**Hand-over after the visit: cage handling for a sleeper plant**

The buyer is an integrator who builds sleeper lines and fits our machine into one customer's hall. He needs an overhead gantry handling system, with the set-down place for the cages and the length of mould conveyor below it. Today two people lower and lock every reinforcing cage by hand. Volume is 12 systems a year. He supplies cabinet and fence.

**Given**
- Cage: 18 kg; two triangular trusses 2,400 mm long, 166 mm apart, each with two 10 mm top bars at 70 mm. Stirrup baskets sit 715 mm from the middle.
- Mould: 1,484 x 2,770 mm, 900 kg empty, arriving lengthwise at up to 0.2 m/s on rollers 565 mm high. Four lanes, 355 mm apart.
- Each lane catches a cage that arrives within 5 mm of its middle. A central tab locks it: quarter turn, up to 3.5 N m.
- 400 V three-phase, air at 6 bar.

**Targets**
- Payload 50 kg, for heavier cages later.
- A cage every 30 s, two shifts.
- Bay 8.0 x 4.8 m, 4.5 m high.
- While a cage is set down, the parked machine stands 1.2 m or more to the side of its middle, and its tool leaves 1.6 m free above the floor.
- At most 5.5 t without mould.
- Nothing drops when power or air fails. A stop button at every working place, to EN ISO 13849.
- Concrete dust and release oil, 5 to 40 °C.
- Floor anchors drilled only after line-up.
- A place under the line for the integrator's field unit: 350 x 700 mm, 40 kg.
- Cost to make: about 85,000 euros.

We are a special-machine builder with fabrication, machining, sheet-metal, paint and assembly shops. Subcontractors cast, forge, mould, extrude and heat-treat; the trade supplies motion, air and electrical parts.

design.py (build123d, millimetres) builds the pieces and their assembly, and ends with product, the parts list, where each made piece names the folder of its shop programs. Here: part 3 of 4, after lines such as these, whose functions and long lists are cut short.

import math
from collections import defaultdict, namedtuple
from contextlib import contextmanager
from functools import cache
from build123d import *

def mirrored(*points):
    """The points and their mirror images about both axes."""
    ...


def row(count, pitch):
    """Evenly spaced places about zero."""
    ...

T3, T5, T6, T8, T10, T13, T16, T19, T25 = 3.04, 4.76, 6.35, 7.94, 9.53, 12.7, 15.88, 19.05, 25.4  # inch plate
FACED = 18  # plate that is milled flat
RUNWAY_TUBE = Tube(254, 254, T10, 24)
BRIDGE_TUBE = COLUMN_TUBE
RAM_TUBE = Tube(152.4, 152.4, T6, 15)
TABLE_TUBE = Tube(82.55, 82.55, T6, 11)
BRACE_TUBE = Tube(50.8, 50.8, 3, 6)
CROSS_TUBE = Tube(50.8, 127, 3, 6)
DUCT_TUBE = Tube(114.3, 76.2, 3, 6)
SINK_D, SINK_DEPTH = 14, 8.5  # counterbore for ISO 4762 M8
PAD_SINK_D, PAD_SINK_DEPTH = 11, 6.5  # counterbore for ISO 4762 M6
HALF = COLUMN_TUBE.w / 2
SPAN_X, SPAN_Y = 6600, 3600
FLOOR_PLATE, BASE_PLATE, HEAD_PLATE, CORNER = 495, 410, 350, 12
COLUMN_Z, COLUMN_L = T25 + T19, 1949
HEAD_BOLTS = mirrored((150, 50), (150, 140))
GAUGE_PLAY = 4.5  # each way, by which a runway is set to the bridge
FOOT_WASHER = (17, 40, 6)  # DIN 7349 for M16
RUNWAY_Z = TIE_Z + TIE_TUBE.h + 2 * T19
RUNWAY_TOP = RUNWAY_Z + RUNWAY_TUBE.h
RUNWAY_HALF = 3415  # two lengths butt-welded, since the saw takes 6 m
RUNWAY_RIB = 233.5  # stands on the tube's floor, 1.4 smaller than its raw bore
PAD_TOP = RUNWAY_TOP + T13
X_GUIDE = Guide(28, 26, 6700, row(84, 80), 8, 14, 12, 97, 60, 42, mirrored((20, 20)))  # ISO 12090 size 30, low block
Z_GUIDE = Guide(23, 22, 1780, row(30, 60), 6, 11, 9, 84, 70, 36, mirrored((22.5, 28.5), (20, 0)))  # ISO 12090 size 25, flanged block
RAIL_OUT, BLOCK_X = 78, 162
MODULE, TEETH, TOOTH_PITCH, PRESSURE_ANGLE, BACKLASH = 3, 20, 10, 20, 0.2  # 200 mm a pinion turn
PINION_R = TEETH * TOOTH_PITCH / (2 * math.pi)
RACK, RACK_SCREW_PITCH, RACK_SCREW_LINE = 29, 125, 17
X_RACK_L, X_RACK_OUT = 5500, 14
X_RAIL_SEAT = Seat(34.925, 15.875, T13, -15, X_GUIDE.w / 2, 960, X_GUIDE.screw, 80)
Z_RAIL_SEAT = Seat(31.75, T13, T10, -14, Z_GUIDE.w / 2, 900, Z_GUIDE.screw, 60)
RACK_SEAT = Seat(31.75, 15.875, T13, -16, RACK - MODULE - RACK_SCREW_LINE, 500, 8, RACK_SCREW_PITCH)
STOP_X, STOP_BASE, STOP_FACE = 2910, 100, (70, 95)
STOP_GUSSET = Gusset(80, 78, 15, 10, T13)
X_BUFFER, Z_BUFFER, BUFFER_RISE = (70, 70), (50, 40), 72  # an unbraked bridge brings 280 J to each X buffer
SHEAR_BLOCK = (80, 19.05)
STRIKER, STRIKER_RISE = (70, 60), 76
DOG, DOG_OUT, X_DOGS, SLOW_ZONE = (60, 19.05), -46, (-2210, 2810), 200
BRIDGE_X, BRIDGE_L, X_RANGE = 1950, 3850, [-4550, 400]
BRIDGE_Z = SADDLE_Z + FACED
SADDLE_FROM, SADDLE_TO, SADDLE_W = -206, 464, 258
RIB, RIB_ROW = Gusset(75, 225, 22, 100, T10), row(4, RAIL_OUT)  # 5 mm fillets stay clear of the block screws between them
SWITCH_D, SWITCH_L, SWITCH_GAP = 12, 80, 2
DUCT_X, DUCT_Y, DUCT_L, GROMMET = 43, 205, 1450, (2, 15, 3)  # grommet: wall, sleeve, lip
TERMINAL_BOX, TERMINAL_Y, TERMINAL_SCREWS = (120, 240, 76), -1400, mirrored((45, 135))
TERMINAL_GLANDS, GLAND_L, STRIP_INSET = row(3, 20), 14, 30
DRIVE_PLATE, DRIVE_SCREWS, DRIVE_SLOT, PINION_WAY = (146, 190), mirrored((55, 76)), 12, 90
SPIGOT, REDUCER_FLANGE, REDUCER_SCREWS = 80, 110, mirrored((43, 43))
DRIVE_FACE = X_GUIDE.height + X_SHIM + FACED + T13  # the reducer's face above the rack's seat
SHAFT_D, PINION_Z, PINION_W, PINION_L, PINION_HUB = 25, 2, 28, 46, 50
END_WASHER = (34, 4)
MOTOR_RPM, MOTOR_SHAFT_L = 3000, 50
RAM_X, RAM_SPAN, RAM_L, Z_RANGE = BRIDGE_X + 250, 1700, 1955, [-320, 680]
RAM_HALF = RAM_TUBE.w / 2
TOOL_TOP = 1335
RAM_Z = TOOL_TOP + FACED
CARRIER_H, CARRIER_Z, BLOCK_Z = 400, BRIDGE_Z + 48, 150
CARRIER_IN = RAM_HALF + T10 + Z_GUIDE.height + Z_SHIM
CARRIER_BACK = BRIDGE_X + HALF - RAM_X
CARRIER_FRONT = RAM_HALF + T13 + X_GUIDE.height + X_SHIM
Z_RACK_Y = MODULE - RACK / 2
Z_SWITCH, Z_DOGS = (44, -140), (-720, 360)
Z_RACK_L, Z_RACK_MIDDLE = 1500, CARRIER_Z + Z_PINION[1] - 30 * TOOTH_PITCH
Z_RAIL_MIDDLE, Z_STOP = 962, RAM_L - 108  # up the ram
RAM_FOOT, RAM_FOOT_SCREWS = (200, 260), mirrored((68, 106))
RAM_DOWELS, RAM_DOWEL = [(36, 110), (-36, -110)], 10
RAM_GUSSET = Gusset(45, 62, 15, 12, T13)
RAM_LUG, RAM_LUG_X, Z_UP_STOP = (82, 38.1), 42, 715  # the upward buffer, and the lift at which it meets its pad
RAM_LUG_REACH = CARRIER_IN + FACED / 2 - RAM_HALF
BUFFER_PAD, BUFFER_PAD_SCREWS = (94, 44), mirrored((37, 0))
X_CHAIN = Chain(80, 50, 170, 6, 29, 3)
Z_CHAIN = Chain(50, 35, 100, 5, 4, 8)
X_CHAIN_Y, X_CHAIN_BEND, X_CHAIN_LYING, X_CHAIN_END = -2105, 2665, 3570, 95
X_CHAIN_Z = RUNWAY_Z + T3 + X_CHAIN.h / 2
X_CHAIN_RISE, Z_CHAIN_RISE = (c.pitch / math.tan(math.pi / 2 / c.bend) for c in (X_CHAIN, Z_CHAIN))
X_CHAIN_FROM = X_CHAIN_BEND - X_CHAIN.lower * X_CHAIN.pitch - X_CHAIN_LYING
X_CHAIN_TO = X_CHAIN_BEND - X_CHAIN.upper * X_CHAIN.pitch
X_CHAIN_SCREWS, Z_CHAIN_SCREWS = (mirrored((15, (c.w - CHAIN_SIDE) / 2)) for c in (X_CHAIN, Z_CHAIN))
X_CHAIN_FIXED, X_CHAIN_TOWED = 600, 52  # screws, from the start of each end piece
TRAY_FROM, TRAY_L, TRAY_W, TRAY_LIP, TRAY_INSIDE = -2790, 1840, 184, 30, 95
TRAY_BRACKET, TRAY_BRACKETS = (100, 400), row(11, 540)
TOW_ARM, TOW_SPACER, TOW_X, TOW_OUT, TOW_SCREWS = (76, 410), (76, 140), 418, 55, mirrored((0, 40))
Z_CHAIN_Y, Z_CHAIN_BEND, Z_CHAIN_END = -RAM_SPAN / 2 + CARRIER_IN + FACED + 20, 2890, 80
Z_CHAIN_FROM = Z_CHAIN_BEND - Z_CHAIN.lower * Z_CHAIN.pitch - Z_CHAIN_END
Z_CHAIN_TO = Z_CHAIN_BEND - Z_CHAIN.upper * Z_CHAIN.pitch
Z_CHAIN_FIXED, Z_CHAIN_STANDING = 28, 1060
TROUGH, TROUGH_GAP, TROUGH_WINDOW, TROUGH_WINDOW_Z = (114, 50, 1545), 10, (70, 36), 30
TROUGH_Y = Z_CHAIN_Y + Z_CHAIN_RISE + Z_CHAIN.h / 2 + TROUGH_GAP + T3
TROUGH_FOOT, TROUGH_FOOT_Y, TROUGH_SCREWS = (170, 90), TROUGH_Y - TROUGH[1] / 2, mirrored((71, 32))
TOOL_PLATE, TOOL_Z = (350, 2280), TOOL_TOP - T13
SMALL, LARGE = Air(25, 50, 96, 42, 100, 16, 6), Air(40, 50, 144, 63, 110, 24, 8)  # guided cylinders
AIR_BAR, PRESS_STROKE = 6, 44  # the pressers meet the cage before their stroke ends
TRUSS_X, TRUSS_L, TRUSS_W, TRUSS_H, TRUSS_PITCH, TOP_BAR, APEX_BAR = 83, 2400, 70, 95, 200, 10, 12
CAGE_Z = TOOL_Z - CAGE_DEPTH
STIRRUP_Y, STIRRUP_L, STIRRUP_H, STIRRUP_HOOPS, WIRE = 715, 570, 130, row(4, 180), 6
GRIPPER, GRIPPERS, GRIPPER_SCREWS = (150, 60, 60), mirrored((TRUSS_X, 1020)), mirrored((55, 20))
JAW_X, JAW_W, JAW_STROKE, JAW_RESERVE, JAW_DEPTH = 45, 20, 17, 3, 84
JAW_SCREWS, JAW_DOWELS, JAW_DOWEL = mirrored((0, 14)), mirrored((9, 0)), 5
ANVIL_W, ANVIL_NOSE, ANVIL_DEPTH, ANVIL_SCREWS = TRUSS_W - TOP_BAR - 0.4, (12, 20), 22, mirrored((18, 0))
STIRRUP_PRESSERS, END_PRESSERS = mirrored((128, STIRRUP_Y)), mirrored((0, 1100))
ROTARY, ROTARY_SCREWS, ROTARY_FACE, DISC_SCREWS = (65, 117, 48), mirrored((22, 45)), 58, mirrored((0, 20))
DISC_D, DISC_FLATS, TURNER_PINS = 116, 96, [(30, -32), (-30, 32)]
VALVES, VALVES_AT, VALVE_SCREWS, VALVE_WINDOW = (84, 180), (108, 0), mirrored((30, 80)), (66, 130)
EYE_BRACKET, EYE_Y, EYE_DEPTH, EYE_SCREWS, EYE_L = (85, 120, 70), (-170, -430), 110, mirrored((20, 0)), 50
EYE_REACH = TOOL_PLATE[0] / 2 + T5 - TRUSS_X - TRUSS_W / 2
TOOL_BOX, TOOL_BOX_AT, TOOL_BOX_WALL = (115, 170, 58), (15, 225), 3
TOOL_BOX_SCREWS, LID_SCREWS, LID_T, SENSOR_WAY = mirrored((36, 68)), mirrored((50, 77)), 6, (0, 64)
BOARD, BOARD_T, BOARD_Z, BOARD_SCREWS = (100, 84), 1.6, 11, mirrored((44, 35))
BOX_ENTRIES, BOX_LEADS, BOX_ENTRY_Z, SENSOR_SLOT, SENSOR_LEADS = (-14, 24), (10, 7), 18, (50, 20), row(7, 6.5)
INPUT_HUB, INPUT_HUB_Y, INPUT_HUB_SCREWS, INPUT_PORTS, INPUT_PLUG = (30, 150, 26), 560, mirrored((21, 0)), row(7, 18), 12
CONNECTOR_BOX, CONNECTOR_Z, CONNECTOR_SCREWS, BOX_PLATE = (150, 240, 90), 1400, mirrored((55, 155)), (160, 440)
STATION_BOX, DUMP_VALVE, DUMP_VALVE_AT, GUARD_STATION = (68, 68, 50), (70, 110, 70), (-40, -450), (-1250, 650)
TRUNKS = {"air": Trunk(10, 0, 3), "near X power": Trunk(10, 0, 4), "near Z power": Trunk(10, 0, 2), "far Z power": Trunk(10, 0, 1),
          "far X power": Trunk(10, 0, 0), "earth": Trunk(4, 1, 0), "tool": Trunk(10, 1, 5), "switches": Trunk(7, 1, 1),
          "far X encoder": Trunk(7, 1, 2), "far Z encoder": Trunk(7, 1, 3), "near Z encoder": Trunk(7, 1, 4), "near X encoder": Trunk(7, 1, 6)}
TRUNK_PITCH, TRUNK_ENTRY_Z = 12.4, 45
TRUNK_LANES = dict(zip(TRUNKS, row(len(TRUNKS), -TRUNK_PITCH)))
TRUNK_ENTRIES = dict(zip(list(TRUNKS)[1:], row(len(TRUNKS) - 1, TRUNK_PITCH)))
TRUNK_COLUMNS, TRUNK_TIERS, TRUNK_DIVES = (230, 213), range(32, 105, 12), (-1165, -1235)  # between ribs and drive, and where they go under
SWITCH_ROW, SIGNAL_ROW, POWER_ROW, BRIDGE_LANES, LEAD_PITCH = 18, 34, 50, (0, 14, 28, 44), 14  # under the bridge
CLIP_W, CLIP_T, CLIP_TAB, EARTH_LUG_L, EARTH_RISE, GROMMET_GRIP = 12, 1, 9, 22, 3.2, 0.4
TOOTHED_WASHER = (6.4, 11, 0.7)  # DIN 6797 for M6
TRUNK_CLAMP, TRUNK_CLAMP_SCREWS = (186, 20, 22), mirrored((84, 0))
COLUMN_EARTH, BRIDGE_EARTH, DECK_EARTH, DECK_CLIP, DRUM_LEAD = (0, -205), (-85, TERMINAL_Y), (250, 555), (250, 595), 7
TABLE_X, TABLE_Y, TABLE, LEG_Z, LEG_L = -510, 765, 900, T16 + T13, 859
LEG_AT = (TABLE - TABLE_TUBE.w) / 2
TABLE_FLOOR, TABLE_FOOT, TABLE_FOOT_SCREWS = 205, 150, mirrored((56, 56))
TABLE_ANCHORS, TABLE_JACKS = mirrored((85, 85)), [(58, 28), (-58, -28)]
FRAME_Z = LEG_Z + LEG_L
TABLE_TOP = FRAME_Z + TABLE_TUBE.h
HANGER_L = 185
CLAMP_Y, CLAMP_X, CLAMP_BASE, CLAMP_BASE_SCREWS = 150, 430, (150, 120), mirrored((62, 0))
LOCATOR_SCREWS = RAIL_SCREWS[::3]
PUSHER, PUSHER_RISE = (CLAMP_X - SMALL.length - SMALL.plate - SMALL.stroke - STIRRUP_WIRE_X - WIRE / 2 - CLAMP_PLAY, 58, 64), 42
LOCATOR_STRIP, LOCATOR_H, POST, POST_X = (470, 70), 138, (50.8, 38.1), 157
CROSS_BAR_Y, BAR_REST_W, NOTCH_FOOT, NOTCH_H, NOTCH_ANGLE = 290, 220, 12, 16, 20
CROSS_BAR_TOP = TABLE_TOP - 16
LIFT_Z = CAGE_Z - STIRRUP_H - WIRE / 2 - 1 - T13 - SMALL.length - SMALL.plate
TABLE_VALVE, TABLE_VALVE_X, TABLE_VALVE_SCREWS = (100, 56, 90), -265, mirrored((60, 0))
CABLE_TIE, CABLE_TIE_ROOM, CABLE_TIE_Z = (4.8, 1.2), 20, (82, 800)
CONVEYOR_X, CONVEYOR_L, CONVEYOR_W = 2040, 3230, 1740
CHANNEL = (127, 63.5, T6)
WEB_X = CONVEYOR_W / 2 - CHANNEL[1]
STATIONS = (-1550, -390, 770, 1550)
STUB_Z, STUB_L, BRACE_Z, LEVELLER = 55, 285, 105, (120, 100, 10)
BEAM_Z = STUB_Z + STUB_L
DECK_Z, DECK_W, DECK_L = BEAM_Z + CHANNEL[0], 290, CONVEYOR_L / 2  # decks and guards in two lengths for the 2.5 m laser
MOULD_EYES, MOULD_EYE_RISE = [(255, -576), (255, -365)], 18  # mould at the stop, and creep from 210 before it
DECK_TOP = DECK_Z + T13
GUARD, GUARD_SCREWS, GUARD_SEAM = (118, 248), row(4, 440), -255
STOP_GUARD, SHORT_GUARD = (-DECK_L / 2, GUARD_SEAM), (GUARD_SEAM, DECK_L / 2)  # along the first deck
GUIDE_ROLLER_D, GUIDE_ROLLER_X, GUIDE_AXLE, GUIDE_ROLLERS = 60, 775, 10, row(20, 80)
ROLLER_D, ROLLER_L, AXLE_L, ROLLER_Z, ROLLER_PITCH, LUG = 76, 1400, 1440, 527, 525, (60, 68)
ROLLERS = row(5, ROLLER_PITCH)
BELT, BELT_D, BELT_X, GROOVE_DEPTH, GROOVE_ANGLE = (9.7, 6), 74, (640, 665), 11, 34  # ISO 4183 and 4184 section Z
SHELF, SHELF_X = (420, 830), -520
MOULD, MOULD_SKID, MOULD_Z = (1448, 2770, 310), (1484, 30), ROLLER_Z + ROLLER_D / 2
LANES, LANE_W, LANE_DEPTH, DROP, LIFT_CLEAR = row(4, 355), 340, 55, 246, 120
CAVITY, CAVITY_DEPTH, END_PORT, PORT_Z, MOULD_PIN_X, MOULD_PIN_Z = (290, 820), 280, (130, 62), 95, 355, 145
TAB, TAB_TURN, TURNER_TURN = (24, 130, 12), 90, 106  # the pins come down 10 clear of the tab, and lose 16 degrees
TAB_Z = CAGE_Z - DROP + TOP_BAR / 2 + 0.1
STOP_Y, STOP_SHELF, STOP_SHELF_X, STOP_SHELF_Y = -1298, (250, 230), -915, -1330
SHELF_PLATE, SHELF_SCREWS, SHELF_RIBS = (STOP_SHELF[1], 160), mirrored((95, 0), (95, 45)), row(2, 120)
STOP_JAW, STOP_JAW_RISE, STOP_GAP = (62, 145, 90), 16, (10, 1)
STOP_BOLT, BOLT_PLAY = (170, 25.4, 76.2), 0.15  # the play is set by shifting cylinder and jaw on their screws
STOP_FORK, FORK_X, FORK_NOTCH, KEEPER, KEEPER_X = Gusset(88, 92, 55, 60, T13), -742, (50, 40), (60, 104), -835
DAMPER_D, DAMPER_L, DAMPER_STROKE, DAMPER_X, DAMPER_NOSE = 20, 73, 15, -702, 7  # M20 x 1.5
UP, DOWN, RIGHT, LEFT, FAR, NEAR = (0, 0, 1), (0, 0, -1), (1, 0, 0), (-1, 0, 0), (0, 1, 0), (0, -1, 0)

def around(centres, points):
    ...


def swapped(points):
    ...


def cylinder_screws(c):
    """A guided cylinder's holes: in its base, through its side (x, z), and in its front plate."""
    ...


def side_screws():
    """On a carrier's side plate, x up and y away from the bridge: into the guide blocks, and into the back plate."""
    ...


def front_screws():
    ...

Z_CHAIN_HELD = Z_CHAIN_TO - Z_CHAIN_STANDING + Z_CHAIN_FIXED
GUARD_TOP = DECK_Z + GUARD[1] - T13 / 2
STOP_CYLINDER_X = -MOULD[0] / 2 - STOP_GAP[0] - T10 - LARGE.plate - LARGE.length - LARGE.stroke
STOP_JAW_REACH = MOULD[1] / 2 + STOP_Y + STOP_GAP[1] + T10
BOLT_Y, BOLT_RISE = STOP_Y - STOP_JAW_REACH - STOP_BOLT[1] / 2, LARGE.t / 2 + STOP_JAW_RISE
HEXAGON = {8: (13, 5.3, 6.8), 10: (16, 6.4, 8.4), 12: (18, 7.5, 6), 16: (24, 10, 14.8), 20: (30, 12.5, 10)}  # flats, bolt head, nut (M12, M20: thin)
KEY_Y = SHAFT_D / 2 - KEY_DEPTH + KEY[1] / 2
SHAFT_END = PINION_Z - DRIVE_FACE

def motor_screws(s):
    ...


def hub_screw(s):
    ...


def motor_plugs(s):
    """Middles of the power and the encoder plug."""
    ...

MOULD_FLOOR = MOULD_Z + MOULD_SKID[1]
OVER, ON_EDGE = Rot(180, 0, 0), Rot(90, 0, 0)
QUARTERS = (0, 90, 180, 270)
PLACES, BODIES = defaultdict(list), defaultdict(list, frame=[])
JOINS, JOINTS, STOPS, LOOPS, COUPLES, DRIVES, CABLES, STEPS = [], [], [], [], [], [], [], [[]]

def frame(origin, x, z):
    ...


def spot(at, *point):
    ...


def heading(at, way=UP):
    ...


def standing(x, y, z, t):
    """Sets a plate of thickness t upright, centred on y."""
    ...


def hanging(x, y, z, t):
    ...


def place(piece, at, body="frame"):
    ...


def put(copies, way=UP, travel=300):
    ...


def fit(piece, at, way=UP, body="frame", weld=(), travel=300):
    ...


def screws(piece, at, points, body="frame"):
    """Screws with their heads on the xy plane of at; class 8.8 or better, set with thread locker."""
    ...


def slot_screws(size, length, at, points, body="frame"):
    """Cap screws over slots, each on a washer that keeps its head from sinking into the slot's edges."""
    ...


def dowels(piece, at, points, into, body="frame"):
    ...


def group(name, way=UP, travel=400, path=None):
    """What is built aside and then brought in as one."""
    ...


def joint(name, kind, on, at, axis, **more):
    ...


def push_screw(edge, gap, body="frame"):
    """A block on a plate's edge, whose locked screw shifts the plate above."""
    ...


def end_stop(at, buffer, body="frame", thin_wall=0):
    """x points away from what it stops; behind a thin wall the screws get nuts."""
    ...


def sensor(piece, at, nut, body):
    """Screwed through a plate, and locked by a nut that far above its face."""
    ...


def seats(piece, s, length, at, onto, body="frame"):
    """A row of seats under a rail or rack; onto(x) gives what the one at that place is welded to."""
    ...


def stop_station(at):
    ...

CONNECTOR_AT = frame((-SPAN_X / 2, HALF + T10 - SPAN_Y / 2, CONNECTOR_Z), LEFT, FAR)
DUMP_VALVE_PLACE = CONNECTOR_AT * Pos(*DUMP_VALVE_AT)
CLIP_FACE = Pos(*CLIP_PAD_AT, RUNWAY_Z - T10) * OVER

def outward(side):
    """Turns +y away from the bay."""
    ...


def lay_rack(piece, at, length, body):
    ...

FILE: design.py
def build_runway(side):
    """Gives the rack on which the pinion stands."""
    axis, top = Pos(0, side * SPAN_Y / 2, RUNWAY_Z + HALF), Pos(0, side * SPAN_Y / 2, RUNWAY_TOP)
    out = top * outward(side)
    with group(f"runway {len(PLACES['Runway rib']) + 1}"):
        first = fit("Runway half", axis)
        rib = fit("Runway rib", axis * frame((-T13 / 2, 0, RUNWAY_RIB / 2 + RUNWAY_TUBE.wall - HALF), FAR, RIGHT), LEFT, weld=[first])
        halves = {1: first, -1: fit("Runway half", axis * outward(-1), LEFT, weld=[first])}
        for end, half in halves.items():
            fit("Runway cap", axis * outward(end) * frame((RUNWAY_HALF, 0, 0), FAR, RIGHT), (end, 0, 0), weld=[half])
            fit("Runway foot", axis * Pos(end * SPAN_X / 2, 0, -HALF - T19), DOWN, weld=[half])
            dog, inward = ("Switch dog", 0) if side > 0 else ("Zone dog", end * SLOW_ZONE / 2)
            fit(dog, top * Pos(X_DOGS[end > 0] - inward, side * DOG_OUT, 0), weld=[half])
            fit("Shear block", top * outward(end) * Pos(STOP_X + STOP_BASE + SHEAR_BLOCK[1] / 2, 0, 0) * Rot(0, 0, 90), weld=[half])
        below = lambda x: [half for end, half in halves.items() if end * x >= 0]
        seats("X rack seat", RACK_SEAT, X_RACK_L, out * Pos(0, X_RACK_OUT + RACK_SCREW_LINE, 0), below)
        for y in (-RAIL_OUT, RAIL_OUT):
            seats("X rail seat", X_RAIL_SEAT, X_GUIDE.length, top * Pos(0, y, 0) * outward(y), below)
        if side < 0:
            fit("Clip pad", CLIP_FACE * Pos(0, 0, -T10), DOWN, weld=[halves[-1]])
            y = X_CHAIN_Y - X_CHAIN.w / 2 + TRAY_BRACKET[1] / 2
            brackets = {x: fit("Tray bracket", Pos(x, y, RUNWAY_Z - T8), DOWN, weld=[halves[1 if x > 0 else -1]]) for x in TRAY_BRACKETS}
            for middle in (TRAY_FROM + (k + 0.5) * TRAY_L for k in range(3)):
                under = [copy for x, copy in brackets.items() if abs(x - middle) < TRAY_L / 2]
                fit("Chain tray", frame((middle, X_CHAIN_Y + TRAY_INSIDE, RUNWAY_Z), NEAR, UP), weld=under)
    for x in (-SPAN_X / 2, SPAN_X / 2):
        seat = Pos(x, side * SPAN_Y / 2, RUNWAY_Z)
        push_screw(seat * outward(-side) * Pos(0, -HEAD_PLATE / 2 - GAUGE_PLAY, -1.5 * T19) * ON_EDGE, GAUGE_PLAY)
        put([place("Foot washer", seat * Pos(*p)) for p in swapped(HEAD_BOLTS)])
        screws("Cap screw M16x40", seat * Pos(0, 0, FOOT_WASHER[2]), swapped(HEAD_BOLTS))
    for y in (-RAIL_OUT, RAIL_OUT):
        at = top * Pos(0, y, T13)
        fit("X rail", at, travel=80)
        screws("Cap screw M8x25", at * Pos(0, 0, X_GUIDE.h - X_GUIDE.sink_depth), [(x, 0) for x in X_GUIDE.holes])
        for x in (BRIDGE_X - BLOCK_X, BRIDGE_X + BLOCK_X):
            fit("X block", at * Pos(x, 0, 0), RIGHT, "bridge", travel=RUNWAY_HALF + 200 - x)
            fit("X shim", at * Pos(x, 0, X_GUIDE.height), body="bridge", travel=30)
    rack = lay_rack("X rack", out * Pos(0, X_RACK_OUT, T13), X_RACK_L, "frame")
    for end in (-1, 1):
        end_stop(top * outward(end) * Pos(STOP_X, 0, 0), "X buffer")
    return rack


TERMINAL_AT = Pos(BRIDGE_X + DUCT_X, TERMINAL_Y, BRIDGE_Z) * OVER


def carrier(side):
    return Pos(RAM_X, side * RAM_SPAN / 2, CARRIER_Z)


def build_bridge():
    with group("bridge", travel=700):
        axis = Pos(BRIDGE_X, 0, BRIDGE_Z + HALF)
        beam = fit("Bridge tube", axis, body="bridge")
        for side in (-1, 1):
            end = Pos(BRIDGE_X, side * SPAN_Y / 2, BRIDGE_Z)
            fit("Bridge end", axis * outward(-side) * Pos(0, -BRIDGE_L / 2, 0) * ON_EDGE, (0, side, 0), "bridge", [beam])
            saddle = fit("Saddle" if side > 0 else "Near saddle", end * Pos(0, 0, -FACED), DOWN, "bridge", [beam])
            for hand in (-1, 1):
                for y in RIB_ROW:
                    fit("Saddle rib", end * outward(hand) * standing(HALF, y, 0, RIB.t), UP, "bridge", [beam, saddle])
            for x, way in ((SADDLE_FROM, LEFT), (SADDLE_TO, RIGHT)):
                fit("Striker", end * frame((x, 0, RUNWAY_TOP + STRIKER_RISE - BRIDGE_Z), FAR, way), way, "bridge", [saddle])
            fit("Striker", Pos(RAM_X - RAM_HALF - BUFFER_RISE, side * RAM_SPAN / 2, BRIDGE_Z + BRIDGE_TUBE.h), UP, "bridge", [beam])
            fit("Carrier back", carrier(side) * frame((CARRIER_BACK, 0, 0), UP, RIGHT), RIGHT, "bridge", [beam])
        under = Pos(BRIDGE_X + DUCT_X, DUCT_Y, BRIDGE_Z - DUCT_TUBE.h / 2)
        duct = fit("Cable duct", under, DOWN, "bridge", [beam])
    blocks = around(mirrored((0, SPAN_Y / 2)), mirrored((BLOCK_X, RAIL_OUT)))
    screws("Cap screw M8x30", Pos(BRIDGE_X, 0, BRIDGE_Z), around(blocks, X_GUIDE.block_holes), "bridge")
    fit("Terminal box", TERMINAL_AT, DOWN, "bridge")
    screws("Cap screw M6x12", TERMINAL_AT * Pos(0, 0, 4), TERMINAL_SCREWS, "bridge")
    for mouth in (under * outward(side) * Pos(0, -DUCT_L / 2, 0) * ON_EDGE for side in (-1, 1)):
        JOINS.append([fit("Duct grommet", mouth, heading(mouth), "bridge", travel=30), duct, "press"])
    joint("X", "slide", "frame", (BRIDGE_X, RAIL_OUT - SPAN_Y / 2, PAD_TOP + X_GUIDE.h / 2), RIGHT, moves="bridge", range=X_RANGE)


def build_ram(side):
    """The ram is offered up to the back plate, and the carrier is closed round it; gives the rack in mesh."""
    foot, box = Pos(RAM_X, side * RAM_SPAN / 2, RAM_Z), carrier(side)
    with group(f"ram {len(PLACES['Ram']) + 1}", RIGHT):
        ram = fit("Ram", foot, body="rams")
        plate = fit("Ram foot", foot * Pos(0, 0, -FACED), DOWN, "rams", [ram])
        face = foot * frame((RAM_HALF, 0, -RAM_Z), DOWN, RIGHT)
        seats("Z rack seat", RACK_SEAT, Z_RACK_L, face * Pos(-Z_RACK_MIDDLE, Z_RACK_Y + RACK_SCREW_LINE, 0), lambda x: [ram], "rams")
        for z in Z_DOGS:
            fit("Switch dog", face * Pos(-CARRIER_Z - Z_SWITCH[1] - z, Z_SWITCH[0], 0), RIGHT, "rams", [ram])
        flanks = [foot * frame((0, hand * RAM_HALF, Z_RAIL_MIDDLE), UP, (0, hand, 0)) for hand in (-1, 1)]
        for hand, at in zip((-1, 1), flanks):
            fit("Ram gusset", foot * Rot(0, 0, 90 * hand) * standing(RAM_HALF, 0, 0, RAM_GUSSET.t), heading(at), "rams", [ram, plate])
            seats("Z rail seat", Z_RAIL_SEAT, Z_GUIDE.length, at, lambda x: [ram], "rams")
        ledge = box * frame((RAM_LUG_X, RAM_HALF, -CARRIER_H / 2 - T10 - Z_UP_STOP - Z_BUFFER[1] - T19), FAR, UP)
        lug = fit("Ram lug", ledge, FAR, "rams", [ram])
        fit("Stop gusset", ledge * hanging(0, 0, 0, STOP_GUSSET.t), FAR, "rams", [ram, lug])
        fit("Buffer", ledge * Pos(RAM_LUG_REACH, 0, T19), UP, "rams", travel=50)
        for at in (flank * Pos(0, 0, T10) for flank in flanks):
            fit("Z rail", at, heading(at), "rams")
            screws("Cap screw M6x20", at * Pos(0, 0, Z_GUIDE.h - Z_GUIDE.sink_depth), [(x, 0) for x in Z_GUIDE.holes], "rams")
            for z in (-BLOCK_Z, BLOCK_Z):
                block = at * Pos(CARRIER_Z + z - RAM_Z - Z_RAIL_MIDDLE, 0, 0)
                fit("Z block", block, UP, "bridge", travel=1000)
                fit("Z shim", block * Pos(0, 0, Z_GUIDE.height), heading(at), "bridge", travel=30)
        rack = lay_rack("Z rack", face * Pos(-Z_RACK_MIDDLE, Z_RACK_Y, T13), Z_RACK_L, "rams")
    for hand in (-1, 1):
        at = box * frame((0, hand * CARRIER_IN, 0), (0, 0, hand), (0, hand, 0))
        fit("Carrier side", at, heading(at), "bridge", travel=200)
        for piece, points in zip(("Cap screw M8x20", "Cap screw M8x25"), side_screws()):
            screws(piece, at * Pos(0, 0, FACED - SINK_DEPTH), points, "bridge")
    at = box * frame((CARRIER_FRONT, 0, 0), DOWN, RIGHT)
    fit("Carrier front", at, RIGHT, "bridge")
    screws("Cap screw M8x25", at * Pos(0, 0, FACED - SINK_DEPTH), front_screws(), "bridge")
    pad = box * Pos(RAM_LUG_X, CARRIER_IN + FACED / 2, -CARRIER_H / 2) * OVER
    fit("Buffer pad", pad, FAR, "bridge", travel=100)
    screws("Cap screw M6x20", pad * Pos(0, 0, T10), BUFFER_PAD_SCREWS, "bridge")
    end_stop(foot * frame((-RAM_HALF, 0, Z_STOP), UP, LEFT), "Buffer", "rams", RAM_TUBE.wall)
    return rack

def build_drive(name, axis, s, seat, turn, edge, rack):
    """Servo, reducer and pinion on their plate; gives the mouths of the two plugs.
    seat lies on the pinion's axis, level with the rack's seat, +y toward the rack."""
    face, up, down = seat * Pos(0, 0, DRIVE_FACE), heading(seat), heading(seat, DOWN)
    flange = face * Pos(0, 0, s.reducer_l) * Rot(0, 0, turn)
    slow, fast = f"{name} pinion", f"{name} rotor"
    with group(f"{name} drive", path=[heading(seat, (0, -8, 0)), heading(seat, (0, 0, 200))]):
        output, sun = place(f"{axis} output shaft", face, slow), place(f"{axis} sun shaft", face, fast)
        put([place(f"{axis} reducer", face, "bridge"), place(f"{axis} output bearings", face, "bridge"), output, sun])
        fit("Drive plate", face * OVER, down, "bridge", travel=100)
        screws("Cap screw M8x20", face * OVER * Pos(0, 0, T13 - SINK_DEPTH), REDUCER_SCREWS, "bridge")
        fit("Key", face * Pos(0, KEY_Y, SHAFT_END + PINION_L / 2), heading(seat, FAR), slow, travel=120)
        end = face * Pos(0, 0, SHAFT_END)
        pinion = fit("Pinion", end, down, slow, travel=60)
        fit("End washer", end * OVER, down, slow, travel=30)
        screws("Hex bolt M8x20", end * OVER * Pos(0, 0, END_WASHER[1]), [(0, 0)], slow)
        motor, rotor = place(f"{axis} motor", flange, "bridge"), place(f"{axis} rotor", flange, fast)
        brake = [place("Z brake", flange * Pos(0, 0, s.length), "bridge")] if s.brake_l else []
        put([motor, rotor, *brake, place(f"{axis} encoder", flange * Pos(0, 0, s.length + s.brake_l), "bridge")], up, 100)
        JOINS.append([sun, rotor, "clamp"])
        screws("Cap screw M8x25", flange * Pos(0, 0, 12), motor_screws(s), "bridge")
        fit("Cap screw M6x16", face * Location(hub_screw(s)), heading(seat, FAR), fast, travel=100)
    push_screw(face * Pos(0, -edge, -T13 - FACED / 2) * ON_EDGE, edge - DRIVE_PLATE[1] / 2, "bridge")
    slot_screws(8, 30, face, DRIVE_SCREWS, "bridge")
    joint(slow, "hinge", "bridge", spot(face), up)
    joint(fast, "hinge", "bridge", spot(flange), up)
    sense = heading(seat, RIGHT)[0] if axis == "X" else 1
    COUPLES.append({"follows": slow, "drive": axis, "ratio": sense * 360 / (TEETH * TOOTH_PITCH), "between": [pinion, rack]})
    COUPLES.append({"follows": fast, "drive": slow, "ratio": s.ratio, "between": [sun, output], "unit": True})
    force = round(s.torque * s.ratio * s.efficiency * 1000 / PINION_R, -1)
    DRIVES.append({"joint": axis, "by": [motor, rotor], "rated": force, "peak": 3 * force, "brake": bool(s.brake_l),
                   "speed": MOTOR_RPM / 60 / s.ratio * TEETH * TOOTH_PITCH})
    return [tuple(Vector(spot(flange, *p)) + Vector(DOWN if axis == "X" else FAR) * 13) for p in motor_plugs(s)]


def hinge_angles(c, moved=0):
    """Each hinge's angle when the chain's free end has moved that far."""
    start = c.lower + moved / (2 * c.pitch)
    share = lambda v: min(max(v, 0), 1)
    return [180 / c.bend * (share(k + 1 - start) - share(k + 1 - start - c.bend)) for k in range(c.lower + c.bend - 1 + c.upper)]


def lay_chain(axis, c, at, fixed, end_piece, towed):
    """Snaps link to link from the fixed end's pin; gives each link's body and middle, and the place of the end piece."""
    links, before, pin = [], fixed, heading(at, NEAR)
    for k, angle in enumerate(hinge_angles(c)):
        body, at = f"{axis} link {k + 1}", at * Rot(0, -angle, 0)
        STEPS[-1].append({"put": [place(f"{axis} chain link", at, body)], "in_place": "opened"})
        joint(body, "hinge", before, spot(at), pin, range=[-min(k, 1) - angle, 180 / c.bend + 1 - angle], limp=True)
        links.append((body, at * Pos(c.pitch / 2, 0, 0)))
        before, at = body, at * Pos(c.pitch, 0, 0)
    STEPS[-1].append({"put": [place(end_piece, at, towed)], "in_place": "opened"})
    LOOPS.append({"between": [before, towed], "at": spot(at), "axis": pin})
    return links, at


def build_chains():
    run = Pos(X_CHAIN_FROM, X_CHAIN_Y, X_CHAIN_Z)
    fit("X chain run", run)
    screws("Cap screw M5x16", run * Pos(X_CHAIN_FIXED, 0, -X_CHAIN.h / 2 - T3) * OVER, X_CHAIN_SCREWS)
    x_links, end = lay_chain("X", X_CHAIN, run * Pos(X_CHAIN_LYING, 0, 0), "frame", "X chain end", "bridge")
    tow = Pos(BRIDGE_X + TOW_X, -SPAN_Y / 2 - TOW_OUT, BRIDGE_Z)
    fit("Tow spacer", tow, body="bridge")
    fit("Tow arm", tow * Pos(0, 0, T25), body="bridge")
    screws("Cap screw M8x45", tow * Pos(0, 0, T25 + T8), TOW_SCREWS, "bridge")
    screws("Cap screw M5x20", Pos(X_CHAIN_TO - X_CHAIN_TOWED, X_CHAIN_Y, BRIDGE_Z + T25 + T8), X_CHAIN_SCREWS, "bridge")
    start = frame((RAM_X, Z_CHAIN_Y, Z_CHAIN_FROM), UP, FAR)
    fit("Z chain end", start, FAR, "bridge", travel=100)
    screws("Cap screw M5x50", start * Pos(Z_CHAIN_FIXED, 0, Z_CHAIN.h / 2), Z_CHAIN_SCREWS, "bridge")
    sole = Pos(RAM_X, TROUGH_FOOT_Y, TOOL_TOP)
    with group("chain trough", FAR, 150):
        foot = fit("Trough foot", sole, body="rams")
        fit("Chain trough", frame((RAM_X, TROUGH_Y, TOOL_TOP + T10), RIGHT, NEAR), UP, "rams", [foot])
    screws("Cap screw M8x20", sole * Pos(0, 0, T10), TROUGH_SCREWS, "rams")
    z_links, end = lay_chain("Z", Z_CHAIN, start * Pos(Z_CHAIN_END, 0, 0), "bridge", "Z chain run", "rams")
    screws("Cap screw M5x16", frame((RAM_X, TROUGH_Y, Z_CHAIN_HELD), UP, FAR), Z_CHAIN_SCREWS, "rams")
    return x_links, z_links


def air_cylinder(name, kind, c, at, on, way, out=False):
    """A guided cylinder that works along z; gives the place of its front plate."""
    parts = [place(f"{kind} body", at, on), place(f"{kind} slide", at * Pos(0, 0, out * c.stroke), name)]
    put(parts, way, 200)
    joint(name, "slide", on, spot(at), heading(at), range=[-c.stroke, 0] if out else [0, c.stroke])
    force = int(AIR_BAR / 10 * math.pi * c.bore ** 2 / 4)
    DRIVES.append({"joint": name, "by": parts, "rated": int(0.75 * force), "peak": force, "speed": 200})
    return at * Pos(0, 0, c.length + c.plate + out * c.stroke)


def cylinder_with_pad(name, pad, at, on, way, mount):
    front = air_cylinder(name, "Cylinder", SMALL, at, on, way)
    screws(*mount, on)
    fit(pad, front, heading(at), name, travel=100)
    screws("Cap screw M6x16", front * Pos(0, 0, T13 - PAD_SINK_DEPTH), cylinder_screws(SMALL)[2], name)


TOOL = Pos(RAM_X, 0, TOOL_Z)
TOOL_BOX_PLACE = TOOL * Pos(*TOOL_BOX_AT, T13)
INPUT_HUB_PLACE = TOOL * Pos(0, INPUT_HUB_Y, 0) * OVER
JAWS = [f"jaw {k + 1}" for k in range(2 * len(GRIPPERS))]
PRESSERS = {**{f"stirrup presser {k + 1}": TOOL * frame((x, y, 0), (0, -y, 0), DOWN) for k, (x, y) in enumerate(STIRRUP_PRESSERS)},
            **{f"end presser {k + 1}": TOOL * frame((x, y, 0), RIGHT, DOWN) for k, (x, y) in enumerate(END_PRESSERS)}}


def build_tool():
    top, jaws = TOOL * Pos(0, 0, T13), iter(JAWS)
    with group("tool", DOWN):
        plate = fit("Tool plate", TOOL, body="rams")
        dowels("Dowel 10x24", TOOL * Pos(0, 0, 1), around([(0, -RAM_SPAN / 2)], RAM_DOWELS), plate, "rams")
        for x, y in GRIPPERS:
            at, end = TOOL * Pos(x, y, 0) * OVER, math.copysign(1, y)
            pair = {hand: next(jaws) for hand in (-1, 1)}
            case = place("Gripper", at, "rams")
            slides = {hand: place("Gripper jaw", at * Pos(hand * JAW_X, 0, 0), name) for hand, name in pair.items()}
            put([case, *slides.values()], DOWN)
            screws("Cap screw M6x25", top * Pos(x, y, 0), GRIPPER_SCREWS, "rams")
            for hand, name in pair.items():
                middle = TOOL * Pos(x + hand * JAW_X, y + end * (JAW_W + T10) / 2, -JAW_DEPTH)
                outside = middle * frame((0, end * T10 / 2, 0), RIGHT, (0, end, 0))
                dowels("Dowel 5x16", outside * Pos(0, 0, -T10 - 8), JAW_DOWELS, slides[hand], name)
                fit("Hook", middle * outward(hand) * hanging(0, 0, 0, T10), (0, end, 0), name)
                screws("Cap screw M6x25", outside, JAW_SCREWS, name)
                joint(name, "slide", "rams", spot(at, hand * JAW_X, 0, GRIPPER[2] - 13), (hand, 0, 0), range=[-JAW_RESERVE, JAW_STROKE])
                DRIVES.append({"joint": name, "by": [case, slides[hand]], "rated": 220, "peak": 290, "speed": 50})
            cheek = TOOL * frame((x, y + end * GRIPPER[1] / 2, -ANVIL_DEPTH), (end, 0, 0), (0, end, 0))
            fit("Anvil", cheek, heading(cheek), "rams", travel=150)
            screws("Cap screw M6x20", cheek * Pos(0, 0, T10), ANVIL_SCREWS, "rams")
        for name, at in PRESSERS.items():
            mount = ("Cap screw M6x25", at * OVER * Pos(0, 0, T13), cylinder_screws(SMALL)[0])
            cylinder_with_pad(name, "End pad" if "end" in name else "Stirrup pad", at, "rams", DOWN, mount)
        under = TOOL * OVER
        rotary = [place("Rotary cylinder", under, "rams"), place("Rotary table", under, "tab turner")]
        put(rotary, DOWN)
        screws("Cap screw M6x25", top, ROTARY_SCREWS, "rams")
        with group("tab turner", DOWN):
            disc = fit("Turner disc", under * Pos(0, 0, ROTARY_FACE), body="tab turner")
            for p in TURNER_PINS:
                fit("Turner pin", under * Pos(*p, ROTARY_FACE + 1), DOWN, "tab turner", [disc], 40)
        screws("Cap screw M6x20", under * Pos(0, 0, ROTARY_FACE + T13), DISC_SCREWS, "tab turner")
        joint("tab turner", "hinge", "rams", spot(under, 0, 0, ROTARY[2]), UP, range=[0, TURNER_TURN])
        DRIVES.append({"joint": "tab turner", "by": rotary, "rated": 5, "peak": 5.5, "speed": 180})
        for y in EYE_Y:
            at = TOOL * Pos(-TOOL_PLATE[0] / 2 - T5, y, T13 / 2 - EYE_DEPTH)
            with group(f"cage sensor {len(PLACES['Sensor bracket']) + 1}", LEFT, 150):
                fit("Sensor bracket", at, body="rams")
                sensor("Cage sensor", at * Pos(EYE_REACH, 0, -EYE_L / 2), EYE_L / 2 + T5, "rams")
            screws("Cap screw M6x16", at * frame((0, 0, EYE_DEPTH), FAR, LEFT), EYE_SCREWS, "rams")
        fit("Input hub", INPUT_HUB_PLACE, DOWN, "rams")
        screws("Cap screw M4x12", INPUT_HUB_PLACE * Pos(0, 0, 3), INPUT_HUB_SCREWS, "rams")
        fit("Valve island", top * Pos(*VALVES_AT), body="rams")
        screws("Cap screw M6x20", top * Pos(*VALVES_AT, 8), VALVE_SCREWS, "rams")
        box = TOOL_BOX_PLACE
        case = fit("Tool box", box, body="rams")
        screws("Cap screw M4x12", box * Pos(0, 0, TOOL_BOX_WALL), TOOL_BOX_SCREWS, "rams")
        JOINS.append([fit("Lead grommet", box * Pos(*SENSOR_WAY, TOOL_BOX_WALL), body="rams"), case, "press"])
        fit("Tool board", box * Pos(0, 0, BOARD_Z), body="rams")
        screws("Cap screw M3x8", box * Pos(0, 0, BOARD_Z + BOARD_T), BOARD_SCREWS, "rams")
        fit("Tool box lid", box * Pos(0, 0, TOOL_BOX[2]), body="rams")
        screws("Cap screw M4x16", box * Pos(0, 0, TOOL_BOX[2] + LID_T), LID_SCREWS, "rams")
    screws("Cap screw M12x30", top * Pos(0, 0, FACED), around(mirrored((0, RAM_SPAN / 2)), RAM_FOOT_SCREWS), "rams")


def build_table(end):
    """Gives the places of its valve block, its five cylinders and its stop station."""
    table, name = Pos(TABLE_X, end * TABLE_Y, 0), "near" if end < 0 else "far"
    corners = [table * Rot(0, 0, a) * Pos(-LEG_AT, -LEG_AT, 0) for a in QUARTERS]
    station = table * frame((0, TABLE / 2 + T10, FRAME_Z + TABLE_TUBE.h / 2), LEFT, FAR)
    put([place("Table floor plate", at) for at in corners])
    with group(f"{name} table", travel=200):
        rails, legs = [], []
        for side in (table * Rot(0, 0, a) for a in QUARTERS):
            neighbours = rails[-1:] + (rails[:1] if len(rails) == 3 else [])
            rails.append(fit("Table rail", side * Pos(0, -LEG_AT, FRAME_Z + TABLE_TUBE.h / 2), weld=neighbours))
        for k, at in enumerate(corners):
            legs.append(fit("Table leg", at * Pos(0, 0, LEG_Z), DOWN, weld=[rails[k], rails[k - 1]]))
            foot = fit("Table foot", at * Pos(0, 0, T16), DOWN, weld=[legs[k]])
            for side in (at * Rot(0, 0, a) for a in QUARTERS):
                fit("Leg gusset", side * standing(TABLE_TUBE.w / 2, 0, LEG_Z, T6), heading(side, RIGHT), weld=[legs[k], foot], travel=80)
        hangers = [fit("Table hanger", table * Pos(x, 0, FRAME_Z - HANGER_L), DOWN, weld=[rail]) for x, rail in ((LEG_AT, rails[1]), (-LEG_AT, rails[3]))]
        slung = table * Pos(0, 0, FRAME_Z - HANGER_L - TABLE_TUBE.h / 2)
        beam = fit("Table beam", slung, DOWN, weld=hangers)
        for way in (LEFT, RIGHT):
            fit("Beam cap", slung * frame((0, 0, 0), (0, way[0], 0), way) * Pos(0, 0, TABLE / 2), way, weld=[beam], travel=50)
        fit("Lift upright", table * standing(0, (SMALL.t + T13) / 2, FRAME_Z - HANGER_L, T13), weld=[beam])
        for y in (-CROSS_BAR_Y, CROSS_BAR_Y):
            bar = fit("Cross bar", table * Pos(0, y, CROSS_BAR_TOP - BRACE_TUBE.h / 2), weld=rails[1::2])
            fit("Bar rest", table * standing(0, y, CROSS_BAR_TOP, T8), weld=[bar])
        fit("Mounting pad", station * Pos(0, 0, -T10), FAR, weld=[rails[2]], travel=50)
    for at in corners:
        screws("Cap screw M8x20", at * Pos(0, 0, T16 + 20), TABLE_JACKS)
    screws("Cap screw M10x25", table * Pos(0, 0, LEG_Z), around(mirrored((LEG_AT, LEG_AT)), TABLE_FOOT_SCREWS))
    stop_station(station)
    at = table * Pos(0, -end * LEG_AT, TABLE_TOP)
    with group(f"{name} locator", travel=200):
        strip = fit("Locator strip", at)
        comb = fit("Locator comb", at * standing(0, 0, T10, T13), weld=[strip])
        for x in (-POST_X, POST_X):
            fit("Locator post", at * Pos(x, 0, T10), weld=[strip, comb])
    screws("Cap screw M6x16", at * Pos(0, 0, T10), LOCATOR_SCREWS)
    _, through, front_holes = cylinder_screws(SMALL)
    cylinders = [table * Pos(0, 0, LIFT_Z) * outward(-1)]
    cylinder_with_pad(f"{name} lift", "Lift plate", cylinders[0], "frame", UP, ("Cap screw M6x50", table * Pos(0, -SMALL.t / 2, LIFT_Z) * ON_EDGE, through))
    for k, (x, y) in enumerate(mirrored((LEG_AT, CLAMP_Y))):
        base, slide = table * Pos(x, y, TABLE_TOP) * Rot(0, 0, math.copysign(90, x)), f"{name} clamp {k + 1}"
        fit("Clamp base", base)
        screws("Cap screw M6x25", base * Pos(0, 0, T19), CLAMP_BASE_SCREWS)
        heel = base * Pos(0, LEG_AT - CLAMP_X, T19)
        cylinders.append(heel * Pos(0, 0, SMALL.t / 2) * Rot(-90, 0, 0) * outward(x * y * -1))
        air_cylinder(slide, "Cylinder", SMALL, cylinders[-1], "frame", UP)
        screws("Cap screw M6x50", heel * Pos(0, 0, SMALL.t), through)
        fit("Pusher", heel * frame((0, SMALL.length + SMALL.plate, SMALL.t / 2 + PUSHER_RISE), FAR, DOWN), UP, slide, travel=100)
        screws("Cap screw M6x16", cylinders[-1] * Pos(0, 0, SMALL.length + SMALL.plate + T6), front_holes, slide)
    valve = table * Pos(TABLE_VALVE_X, -CROSS_BAR_Y, CROSS_BAR_TOP)
    fit("Table valve", valve)
    screws("Cap screw M6x12", valve * Pos(0, 0, 6), TABLE_VALVE_SCREWS)
    for z in CABLE_TIE_Z:
        JOINS.append([place("Cable tie", corners[0] * Pos(0, 0, z)), legs[0], "tie"])
        STEPS[-1].append({"put": JOINS[-1][:1], "in_place": "tied"})
    return valve, cylinders, station


CONVEYOR = Pos(CONVEYOR_X, 0, 0)
DECKS = [CONVEYOR * outward(-side) * Pos(-CONVEYOR_W / 2, y, DECK_Z) for side in (-1, 1) for y in row(2, DECK_L)]
STOP_CYLINDER = CONVEYOR * frame((STOP_CYLINDER_X, STOP_Y, GUARD_TOP + T13 + LARGE.t / 2), FAR, RIGHT)
CONVEYOR_STATION = CONVEYOR * frame((CONVEYOR_W / 2 + T5 + T10, *GUARD_STATION), FAR, RIGHT)


def guard_corner(deck, span=(0, 0)):
    return deck * Pos(-T5, sum(span) / 2, GUARD_TOP - DECK_Z) * OVER


def build_conveyor():
    feet = [CONVEYOR * Pos(side * (WEB_X + CHANNEL[1] / 2), y, 0) * outward(side) for side in (-1, 1) for y in STATIONS]
    with group("conveyor", travel=200):
        lying = frame((WEB_X, CONVEYOR_L / 2, BEAM_Z + CHANNEL[0] / 2), DOWN, NEAR)
        beams, legs = [fit("Conveyor beam", CONVEYOR * outward(-1) * lying)], []
        cross = [fit("Cross beam", CONVEYOR * Pos(0, y, BEAM_Z + CROSS_TUBE.h / 2), weld=beams) for y in STATIONS]
        beams.append(fit("Conveyor beam", CONVEYOR * lying, RIGHT, weld=cross))
        for k, at in enumerate(feet):
            legs.append(fit("Conveyor leg", at * frame((-CHANNEL[1] / 2, 0, STUB_Z), NEAR, UP), DOWN, weld=[beams[k // len(STATIONS)]]))
            fit("Leg plate", at * Pos(0, 0, STUB_Z - T13), DOWN, weld=legs[-1:])
        braces = [fit("Leg brace", CONVEYOR * Pos(0, y, BRACE_Z), DOWN, weld=legs[k::len(STATIONS)]) for k, y in enumerate(STATIONS)]
        fit("Conveyor shelf", CONVEYOR * Pos(SHELF_X, sum(STATIONS[-2:]) / 2, BRACE_Z + BRACE_TUBE.h / 2), weld=braces[-2:], travel=100)
        plates = [fit("Deck", at, weld=[beams[k // 2]]) for k, at in enumerate(DECKS)]
        for k, side in enumerate((-1, 1)):
            for y in ROLLERS:
                at = CONVEYOR * outward(-side) * frame((-AXLE_L / 2 - T10, y, DECK_TOP), FAR, RIGHT)
                fit("Roller lug" if y else "Motor lug", at, weld=[plates[2 * k + (y > 0)]])
        fit("Stop guard", guard_corner(DECKS[0], STOP_GUARD), weld=plates[:1])
        for k, at in enumerate(feet):
            with group(f"levelling foot {k + 1}", DOWN, 150):
                fit("Levelling foot", at)
                fit("Nut M16", at * Pos(0, 0, STUB_Z - T13 - HEXAGON[16][2]), travel=130)
    rollers = []
    for k, y in enumerate(ROLLERS):
        at = CONVEYOR * frame((0, y, ROLLER_Z), FAR, RIGHT)
        name, axle, shell = (f"roller {k + 1}", "Roller axle", "Roller shell") if y else ("conveyor", "Drum motor stator", "Drum motor shell")
        parts = [place(axle, at), place(shell, at, name)]
        put(parts)
        for end in (side * Pos(0, 0, AXLE_L / 2 + T10) for side in (at, at * OVER)):
            if y:
                slot_screws(10, 25, end, [(0, 0)])
            else:
                fit("End washer", end, heading(end), travel=30)
                screws("Hex bolt M8x20", end * Pos(0, 0, END_WASHER[1]), [(0, 0)])
        joint(name, "hinge", "frame", spot(at), LEFT)
        if not y:
            DRIVES.append({"joint": name, "by": parts, "rated": 19, "peak": 38, "speed": 300})
        rollers.append((name, parts[1]))
    for k, y in enumerate(row(len(ROLLERS) - 1, ROLLER_PITCH)):
        belt = place("Roller belt", CONVEYOR * frame((BELT_X[k % 2], y, ROLLER_Z), FAR, RIGHT))
        STEPS[-1].append({"put": [belt], "in_place": "opened"})
        (outer, driven), (inner, driving) = rollers[k:k + 2][::1 if y < 0 else -1]
        COUPLES.append({"follows": outer, "drive": inner, "between": [driven, driving], "belt": belt})
    for p in MOULD_EYES:
        sensor("Mould sensor", DECKS[0] * Pos(*p, T13 + MOULD_EYE_RISE) * OVER, T13 + MOULD_EYE_RISE, "frame")


def build_guards():
    fit("Short guard", guard_corner(DECKS[0], SHORT_GUARD))
    for deck in DECKS[1:-1]:
        fit("Side guard", guard_corner(deck))
    with group("station guard", travel=300):
        plate = fit("Side guard", guard_corner(DECKS[-1]))
        fit("Mounting pad", CONVEYOR_STATION * Pos(0, 0, -T10), RIGHT, weld=[plate], travel=50)
    stop_station(CONVEYOR_STATION)
    for k, deck in enumerate(DECKS):
        screws("Cap screw M6x16", deck * frame((-T5, 0, T13 / 2), FAR, LEFT), [(y, 0) for y in GUARD_SCREWS if k or y > GUARD_SEAM])
        axles, by_shift = [(CONVEYOR_W / 2 - GUIDE_ROLLER_X, y) for y in GUIDE_ROLLERS], {-1: [], 1: [], 0: []}
        for x, y in axles:  # each slides in under the guard's lip; those behind a lug go first, and round it
            off = min((y + row(2, DECK_L)[k % 2] - lug for lug in ROLLERS), key=abs)
            by_shift[math.copysign(1, off) if abs(off) < ROLLER_D else 0].append(place("Guide roller", deck * Pos(x, y, T13)))
        for shift, copies in by_shift.items():
            path = [(0, shift * ROLLER_D, 0)] * abs(shift) + [(80, 0, 0), (0, 0, 300)]
            STEPS[-1].append({"put": copies, "path": [heading(deck, move) for move in path]})
        screws("Cap screw M10x240", deck * Pos(0, 0, GUARD_TOP - DECK_Z), axles)


STOP_LEVEL = CONVEYOR * Pos(0, 0, GUARD_TOP + T13)


def build_stop_bracket():
    back = CONVEYOR * frame((-CONVEYOR_W / 2 - T5, STOP_SHELF_Y, GUARD_TOP - SHELF_PLATE[1] / 2), FAR, LEFT)
    out = STOP_LEVEL * outward(-1)
    with group("stop bracket", travel=300):
        shelf = fit("Stop shelf", STOP_LEVEL * Pos(STOP_SHELF_X, STOP_SHELF_Y, -T13))
        plate = fit("Shelf plate", back, DOWN, weld=[shelf])
        for y in SHELF_RIBS:
            fit("Shelf gusset", out * hanging(CONVEYOR_W / 2 + T5 + T13, y - STOP_SHELF_Y, -T13, T10), LEFT, weld=[plate, shelf])
            fit("Back gusset", out * standing(-STOP_CYLINDER_X, y - STOP_Y, 0, T10), weld=[shelf])
        fit("Stop fork", STOP_LEVEL * frame((FORK_X + T13 / 2, BOLT_Y - STOP_BOLT[1] / 2 - BOLT_PLAY, 0), NEAR, LEFT), weld=[shelf])
        fit("Stop keeper", STOP_LEVEL * frame((KEEPER_X - T13 / 2, BOLT_Y, 0), FAR, RIGHT), weld=[shelf])
    screws("Cap screw M8x30", back * Pos(0, 0, T13), SHELF_SCREWS)
    put([place("Nut M8", back * Pos(*p, -T5) * OVER) for p in SHELF_SCREWS], RIGHT, 40)


def build_stop():
    front = air_cylinder("mould stop", "Stop cylinder", LARGE, STOP_CYLINDER, "frame", UP, out=True)
    screws("Cap screw M8x75", STOP_LEVEL * Pos(STOP_CYLINDER_X, STOP_Y, LARGE.t), swapped(cylinder_screws(LARGE)[1]))
    with group("stop jaw", RIGHT, 150):
        jaw = fit("Stop jaw", Pos(0, -STOP_JAW_REACH, STOP_JAW_RISE) * frame(spot(front), RIGHT, FAR), body="mould stop")
        fit("Stop bolt", STOP_LEVEL * Pos(DAMPER_X, BOLT_Y, BOLT_RISE), NEAR, "mould stop", [jaw], 50)
    screws("Cap screw M8x25", front * Pos(0, 0, T10), cylinder_screws(LARGE)[2], "mould stop")
    axis = lambda y: STOP_LEVEL * frame((DAMPER_X, y, BOLT_RISE), RIGHT, FAR)
    nose = axis(-MOULD[1] / 2 - DAMPER_NOSE)
    put([place("Damper body", nose, "mould stop"), place("Damper rod", nose, "damper")], NEAR, 100)
    fit("Thin nut M20", axis(BOLT_Y - STOP_BOLT[1] / 2) * OVER, NEAR, "mould stop", travel=60)
    joint("damper", "slide", "mould stop", spot(nose), FAR, range=[-STOP_GAP[1], DAMPER_STROKE - STOP_GAP[1]], holds_by="load")


def cage(at, body):
    return [place("Truss", at * Pos(*p), body) for p in mirrored((TRUSS_X, 0))] + [place("Stirrup", at * Pos(*p), body) for p in mirrored((0, STIRRUP_Y))]


def load_work():
    floor = CONVEYOR * Pos(0, 0, MOULD_FLOOR)
    tabs = [place("Locking tab", CONVEYOR * Pos(x, 0, TAB_Z), f"tab {k + 1}") for k, x in enumerate(LANES)]
    springs = [place("Tab spring", CONVEYOR * Pos(x, 0, TAB_Z + TAB[2]), "mould") for x in LANES]
    pins = [place("Mould pin", floor * Pos(x, -MOULD[1] / 2, MOULD_PIN_Z) * ON_EDGE, "mould") for x in (-MOULD_PIN_X, MOULD_PIN_X)]
    mould = place("Mould", floor, "mould")
    skid = place("Mould skid", CONVEYOR * Pos(0, 0, MOULD_Z), "mould")
    put([mould, skid, *pins, *tabs, *springs], FAR, CONVEYOR_L)
    JOINS.extend([copy, mould, "weld"] for copy in (skid, *pins))
    joint("mould", "slide", "frame", spot(floor), NEAR, range=[0, CONVEYOR_L], loose=True, after={"mould stop": -LARGE.stroke})
    for k, x in enumerate(LANES):
        joint(f"tab {k + 1}", "hinge", "mould", spot(CONVEYOR, x, 0, TAB_Z), UP, range=[0, TAB_TURN], holds_by=[springs[k], tabs[k]])
        STOPS.extend({"joint": f"tab {k + 1}", "at": angle, "between": [tabs[k], mould]} for angle in (0, TAB_TURN))
    laid = cage(CONVEYOR * Pos(LANES[-1], 0, CAGE_Z - DROP), "mould")
    put(laid)
    JOINS.extend([truss, mould, "rests"] for truss in laid[:2])
    # Once the jaws are open the cage is free; its slide ends where it is clear of the tool
    joint("cage", "slide", "rams", (RAM_X, 0, CAGE_Z), DOWN, range=[0, LIFT_CLEAR], loose=True, after={jaw: JAW_STROKE for jaw in JAWS})


def hang_cage():
    put(cage(Pos(RAM_X, 0, CAGE_Z), "cage"), DOWN)
    STEPS[-1][-1]["aside"] = {copy: tuple(Vector(j["axis"]) * JAW_STROKE) for j in JOINTS if j["name"] in JAWS for copy in BODIES[j["name"]]}


# ======== Cables and hoses
# Most ties and all tie bars along the leads, and the combs in the chains' end brackets, are left out
def run(body, d, *corners):
    """Points and directions along straight lengths with rounded corners."""
    corners = [Vector(*c) for c in corners]
    ways = [(b - a).normalized() for a, b in zip(corners, corners[1:])]
    through = [(corners[0], ways[0])]
    for corner, before, after in zip(corners[1:], ways, ways[1:]):
        reach = 3.6 * d * math.tan(math.radians(before.get_angle(after)) / 2)
        through += [(corner - before * reach, before), (corner + after * reach, after)]
    return [[body, tuple(p), tuple(way)] for p, way in through + [(corners[-1], ways[-1])]]


def cable(d, finish, *lengths):
    CABLES.append({"d": d, "finish": finish, "through": sum(lengths, [])})


def through_chain(links, across):
    return [[body, spot(at, 0, across, 0), heading(at, RIGHT)] for body, at in links]


POWER, SIGNAL, HOSE, EARTH = "#2b2b2b rubber", "#3a3f3a rubber", "#4a5866 plastic", "#7fa52c plastic"


def clip(d, at):
    """Screws a P-clip down; gives the middle of its eye."""
    fit(f"Cable clip {d}", at, heading(at), travel=40)
    screws("Cap screw M6x8", at * Pos(0, 0, CLIP_T), [(0, 0)])
    return spot(at, -CLIP_TAB - d / 2, 0, CLIP_T + d / 2)


def earth(at, body, *corners):
    """A lug under a screw of its own on bare metal, and its lead."""
    fit("Earth lug", at, heading(at), body, travel=40)
    fit("Toothed washer", at * Pos(0, 0, CLIP_T), heading(at), body, travel=40)
    screws("Cap screw M6x8", at * Pos(0, 0, CLIP_T + TOOTHED_WASHER[2]), [(0, 0)], body)
    cable(4, EARTH, run(body, 4, *[spot(at, *c) for c in [(EARTH_LUG_L / 2, 0, EARTH_RISE), *corners]]))


def under_bridge(lane, y, depth):
    return BRIDGE_X + DUCT_X + lane, y, BRIDGE_Z - depth


def terminal(end, gland):
    """Where a lead meets the strip in the bridge's terminal box."""
    return under_bridge(TERMINAL_GLANDS[gland], TERMINAL_Y + end * (TERMINAL_BOX[1] / 2 - STRIP_INSET), SWITCH_ROW)


def branch(axis, side, k, lane, depth, end):
    """From a lane under the bridge to a drive's power plug (k = 0), its encoder plug (1) or its limit switch (2)."""
    x, y, z = end
    turn = side * (SPAN_Y / 2 - 210 - LEAD_PITCH * (2 - k)) if axis == "X" else side * RAM_SPAN / 2 + 200 + LEAD_PITCH * k
    start = under_bridge(lane, turn, depth)
    if axis == "X":
        level = BRIDGE_Z + 70 + LEAD_PITCH * (2 - k)
        return [start, (x, turn, start[2]), (x, turn, level), (x, y, level), end]
    out = x + 30 * (k == 2)
    return [start, (out, turn, start[2]), (out, turn, z), *[(out, y, z)] * (k == 2), end]


def down_to_tool(d, start, across, end, z_links):
    """The lengths of a line that goes on through the Z chain and the window of its trough."""
    lane, foot, window = RAM_X + across, Z_CHAIN_Y + Z_CHAIN_RISE, TOOL_TOP + T10 + TROUGH_WINDOW_Z
    rise = [start, (lane, *start[1:]), (lane, Z_CHAIN_Y, Z_CHAIN_FROM + Z_CHAIN_END - Z_CHAIN.pitch / 2)]
    return rise, through_chain(z_links, across) + run("rams", d, (lane, foot, Z_CHAIN_TO - Z_CHAIN.pitch / 2), (lane, foot, window),
                                                      (lane, foot + 100, window), (end[0], foot + 350, end[2]), end)

def wire_trunks(x_links, z_links, motors):
    """Every line runs unbroken from the first column through the X chain to its motor, the tool or the terminal box."""
    tool_ends = {"tool": (-20, spot(TOOL_BOX_PLACE, BOX_ENTRIES[0], -BOARD[1] / 2, BOX_ENTRY_Z)),
                 "air": (20, spot(TOOL, VALVES_AT[0], 18 - VALVES[1] / 2, T13 + 24))}
    on_column, box_top = lambda x, y: spot(CONNECTOR_AT, x, y, TRUNK_ENTRY_Z), CONNECTOR_BOX[1] / 2
    for name, (d, column, tier) in TRUNKS.items():
        if name == "air":
            (x, y), beside = DUMP_VALVE_AT, -CONNECTOR_BOX[0] / 2 - 13
            start = [on_column(x, y + DUMP_VALVE[1] / 2), on_column(x, y + 110), on_column(beside, y + 190), on_column(beside, box_top + 50)]
        else:
            start = [on_column(TRUNK_ENTRIES[name], box_top + up) for up in (-STRIP_INSET, 50)]
        (_, y, z), (drop, _, under) = start[-1], spot(CLIP_FACE, TRUNK_LANES[name], 0, TRUNK_CLAMP[2] / 2)
        lane, top = X_CHAIN_Y + TRUNK_LANES[name], X_CHAIN_Z + X_CHAIN_RISE
        rise = run("frame", d, *start, (drop, y, z + 410), (drop, y, under), (drop, lane, under), (TRAY_FROM - 110, lane, under),
                   (TRAY_FROM - 25, lane, X_CHAIN_Z), (X_CHAIN_FROM + X_CHAIN_LYING - X_CHAIN.pitch / 2, lane, X_CHAIN_Z))
        x, z, mouth = BRIDGE_X + TRUNK_COLUMNS[column], BRIDGE_Z + TRUNK_TIERS[tier], X_CHAIN_TO - X_CHAIN_END
        corners, onward = [(X_CHAIN_TO - X_CHAIN.pitch / 2, lane, top), (mouth - 25, lane, top), (mouth - 85, lane, z), (x, lane, z)], []
        dive = lambda to: [(x, to[1], z), (x, *to[1:]), to]
        if name in ("earth", "switches"):  # into the terminal box
            corners += dive(under_bridge(TERMINAL_GLANDS[tier], TERMINAL_Y - 240 + LEAD_PITCH * tier, SWITCH_ROW)) + [terminal(-1, tier)]
        elif name.startswith("near X"):  # round the reducer
            plug, turn = motors["near X"][column], 100 - SPAN_Y / 2
            corners += [(x, turn, z), (plug[0], turn, z), (*plug[:2], z), plug]
        else:  # on under the bridge, the lowest tier first and farthest
            k, depth = tier - 2 * column, (POWER_ROW, SIGNAL_ROW)[column]
            corners += dive(under_bridge(BRIDGE_LANES[k], TRUNK_DIVES[column] + LEAD_PITCH * k, depth))
            if name in tool_ends:
                up, onward = down_to_tool(d, under_bridge(BRIDGE_LANES[k], Z_CHAIN_Y, depth), *tool_ends[name], z_links)
                corners += up
            else:
                side, axis, _ = name.split()
                corners += branch(axis, 1 if side == "far" else -1, column, BRIDGE_LANES[k], depth, motors[f"{side} {axis}"][column])
        finish = {"air": HOSE, "earth": EARTH}.get(name, SIGNAL if column else POWER)
        cable(d, finish, rise, through_chain(x_links, TRUNK_LANES[name]), run("bridge", d, *corners), onward)


def wire_bridge(switches):
    """The terminal box joins only the limit switches and the bridge's earth."""
    earth(Pos(BRIDGE_X, 0, BRIDGE_Z) * Pos(*BRIDGE_EARTH) * OVER, "bridge", (DUCT_X - TERMINAL_BOX[0] / 2 - BRIDGE_EARTH[0] + 1.5, 0, EARTH_RISE))
    for axis, side, end, gland in (("X", -1, -1, 2), ("Z", -1, 1, 2), ("Z", 1, 1, 1), ("X", 1, 1, 0)):
        way = branch(axis, side, 2, TERMINAL_GLANDS[gland], SWITCH_ROW, spot(switches[axis, side], 0, 0, SWITCH_L))
        cable(5, SIGNAL, run("bridge", 5, terminal(end, gland), *way))


def wire_column():
    """The column's earth, the clamp of the chain's lines, and the dump valve's lead and air branch to the floor duct."""
    earth(CONNECTOR_AT * Pos(*COLUMN_EARTH) * Rot(0, 0, 90), "frame", (28, 0, EARTH_RISE), (40, 0, 9), (-COLUMN_EARTH[1] - CONNECTOR_BOX[1] / 2, 0, 9))
    fit("Trunk clamp", CLIP_FACE, DOWN, travel=60)
    screws("Cap screw M6x30", CLIP_FACE * Pos(0, 0, TRUNK_CLAMP[2]), TRUNK_CLAMP_SCREWS)
    for across, d, finish in ((-12, 10, HOSE), (12, 6, SIGNAL)):
        (x, y, z), clear = spot(DUMP_VALVE_PLACE, across, -DUMP_VALVE[1] / 2, TRUNK_ENTRY_Z), FLOOR_PLATE / 2 + 20 - SPAN_Y / 2
        cable(d, finish, run("frame", d, (x, y, z), (x, y, COLUMN_Z + 30), (x, clear, COLUMN_Z + 30), (x, clear, 0)))
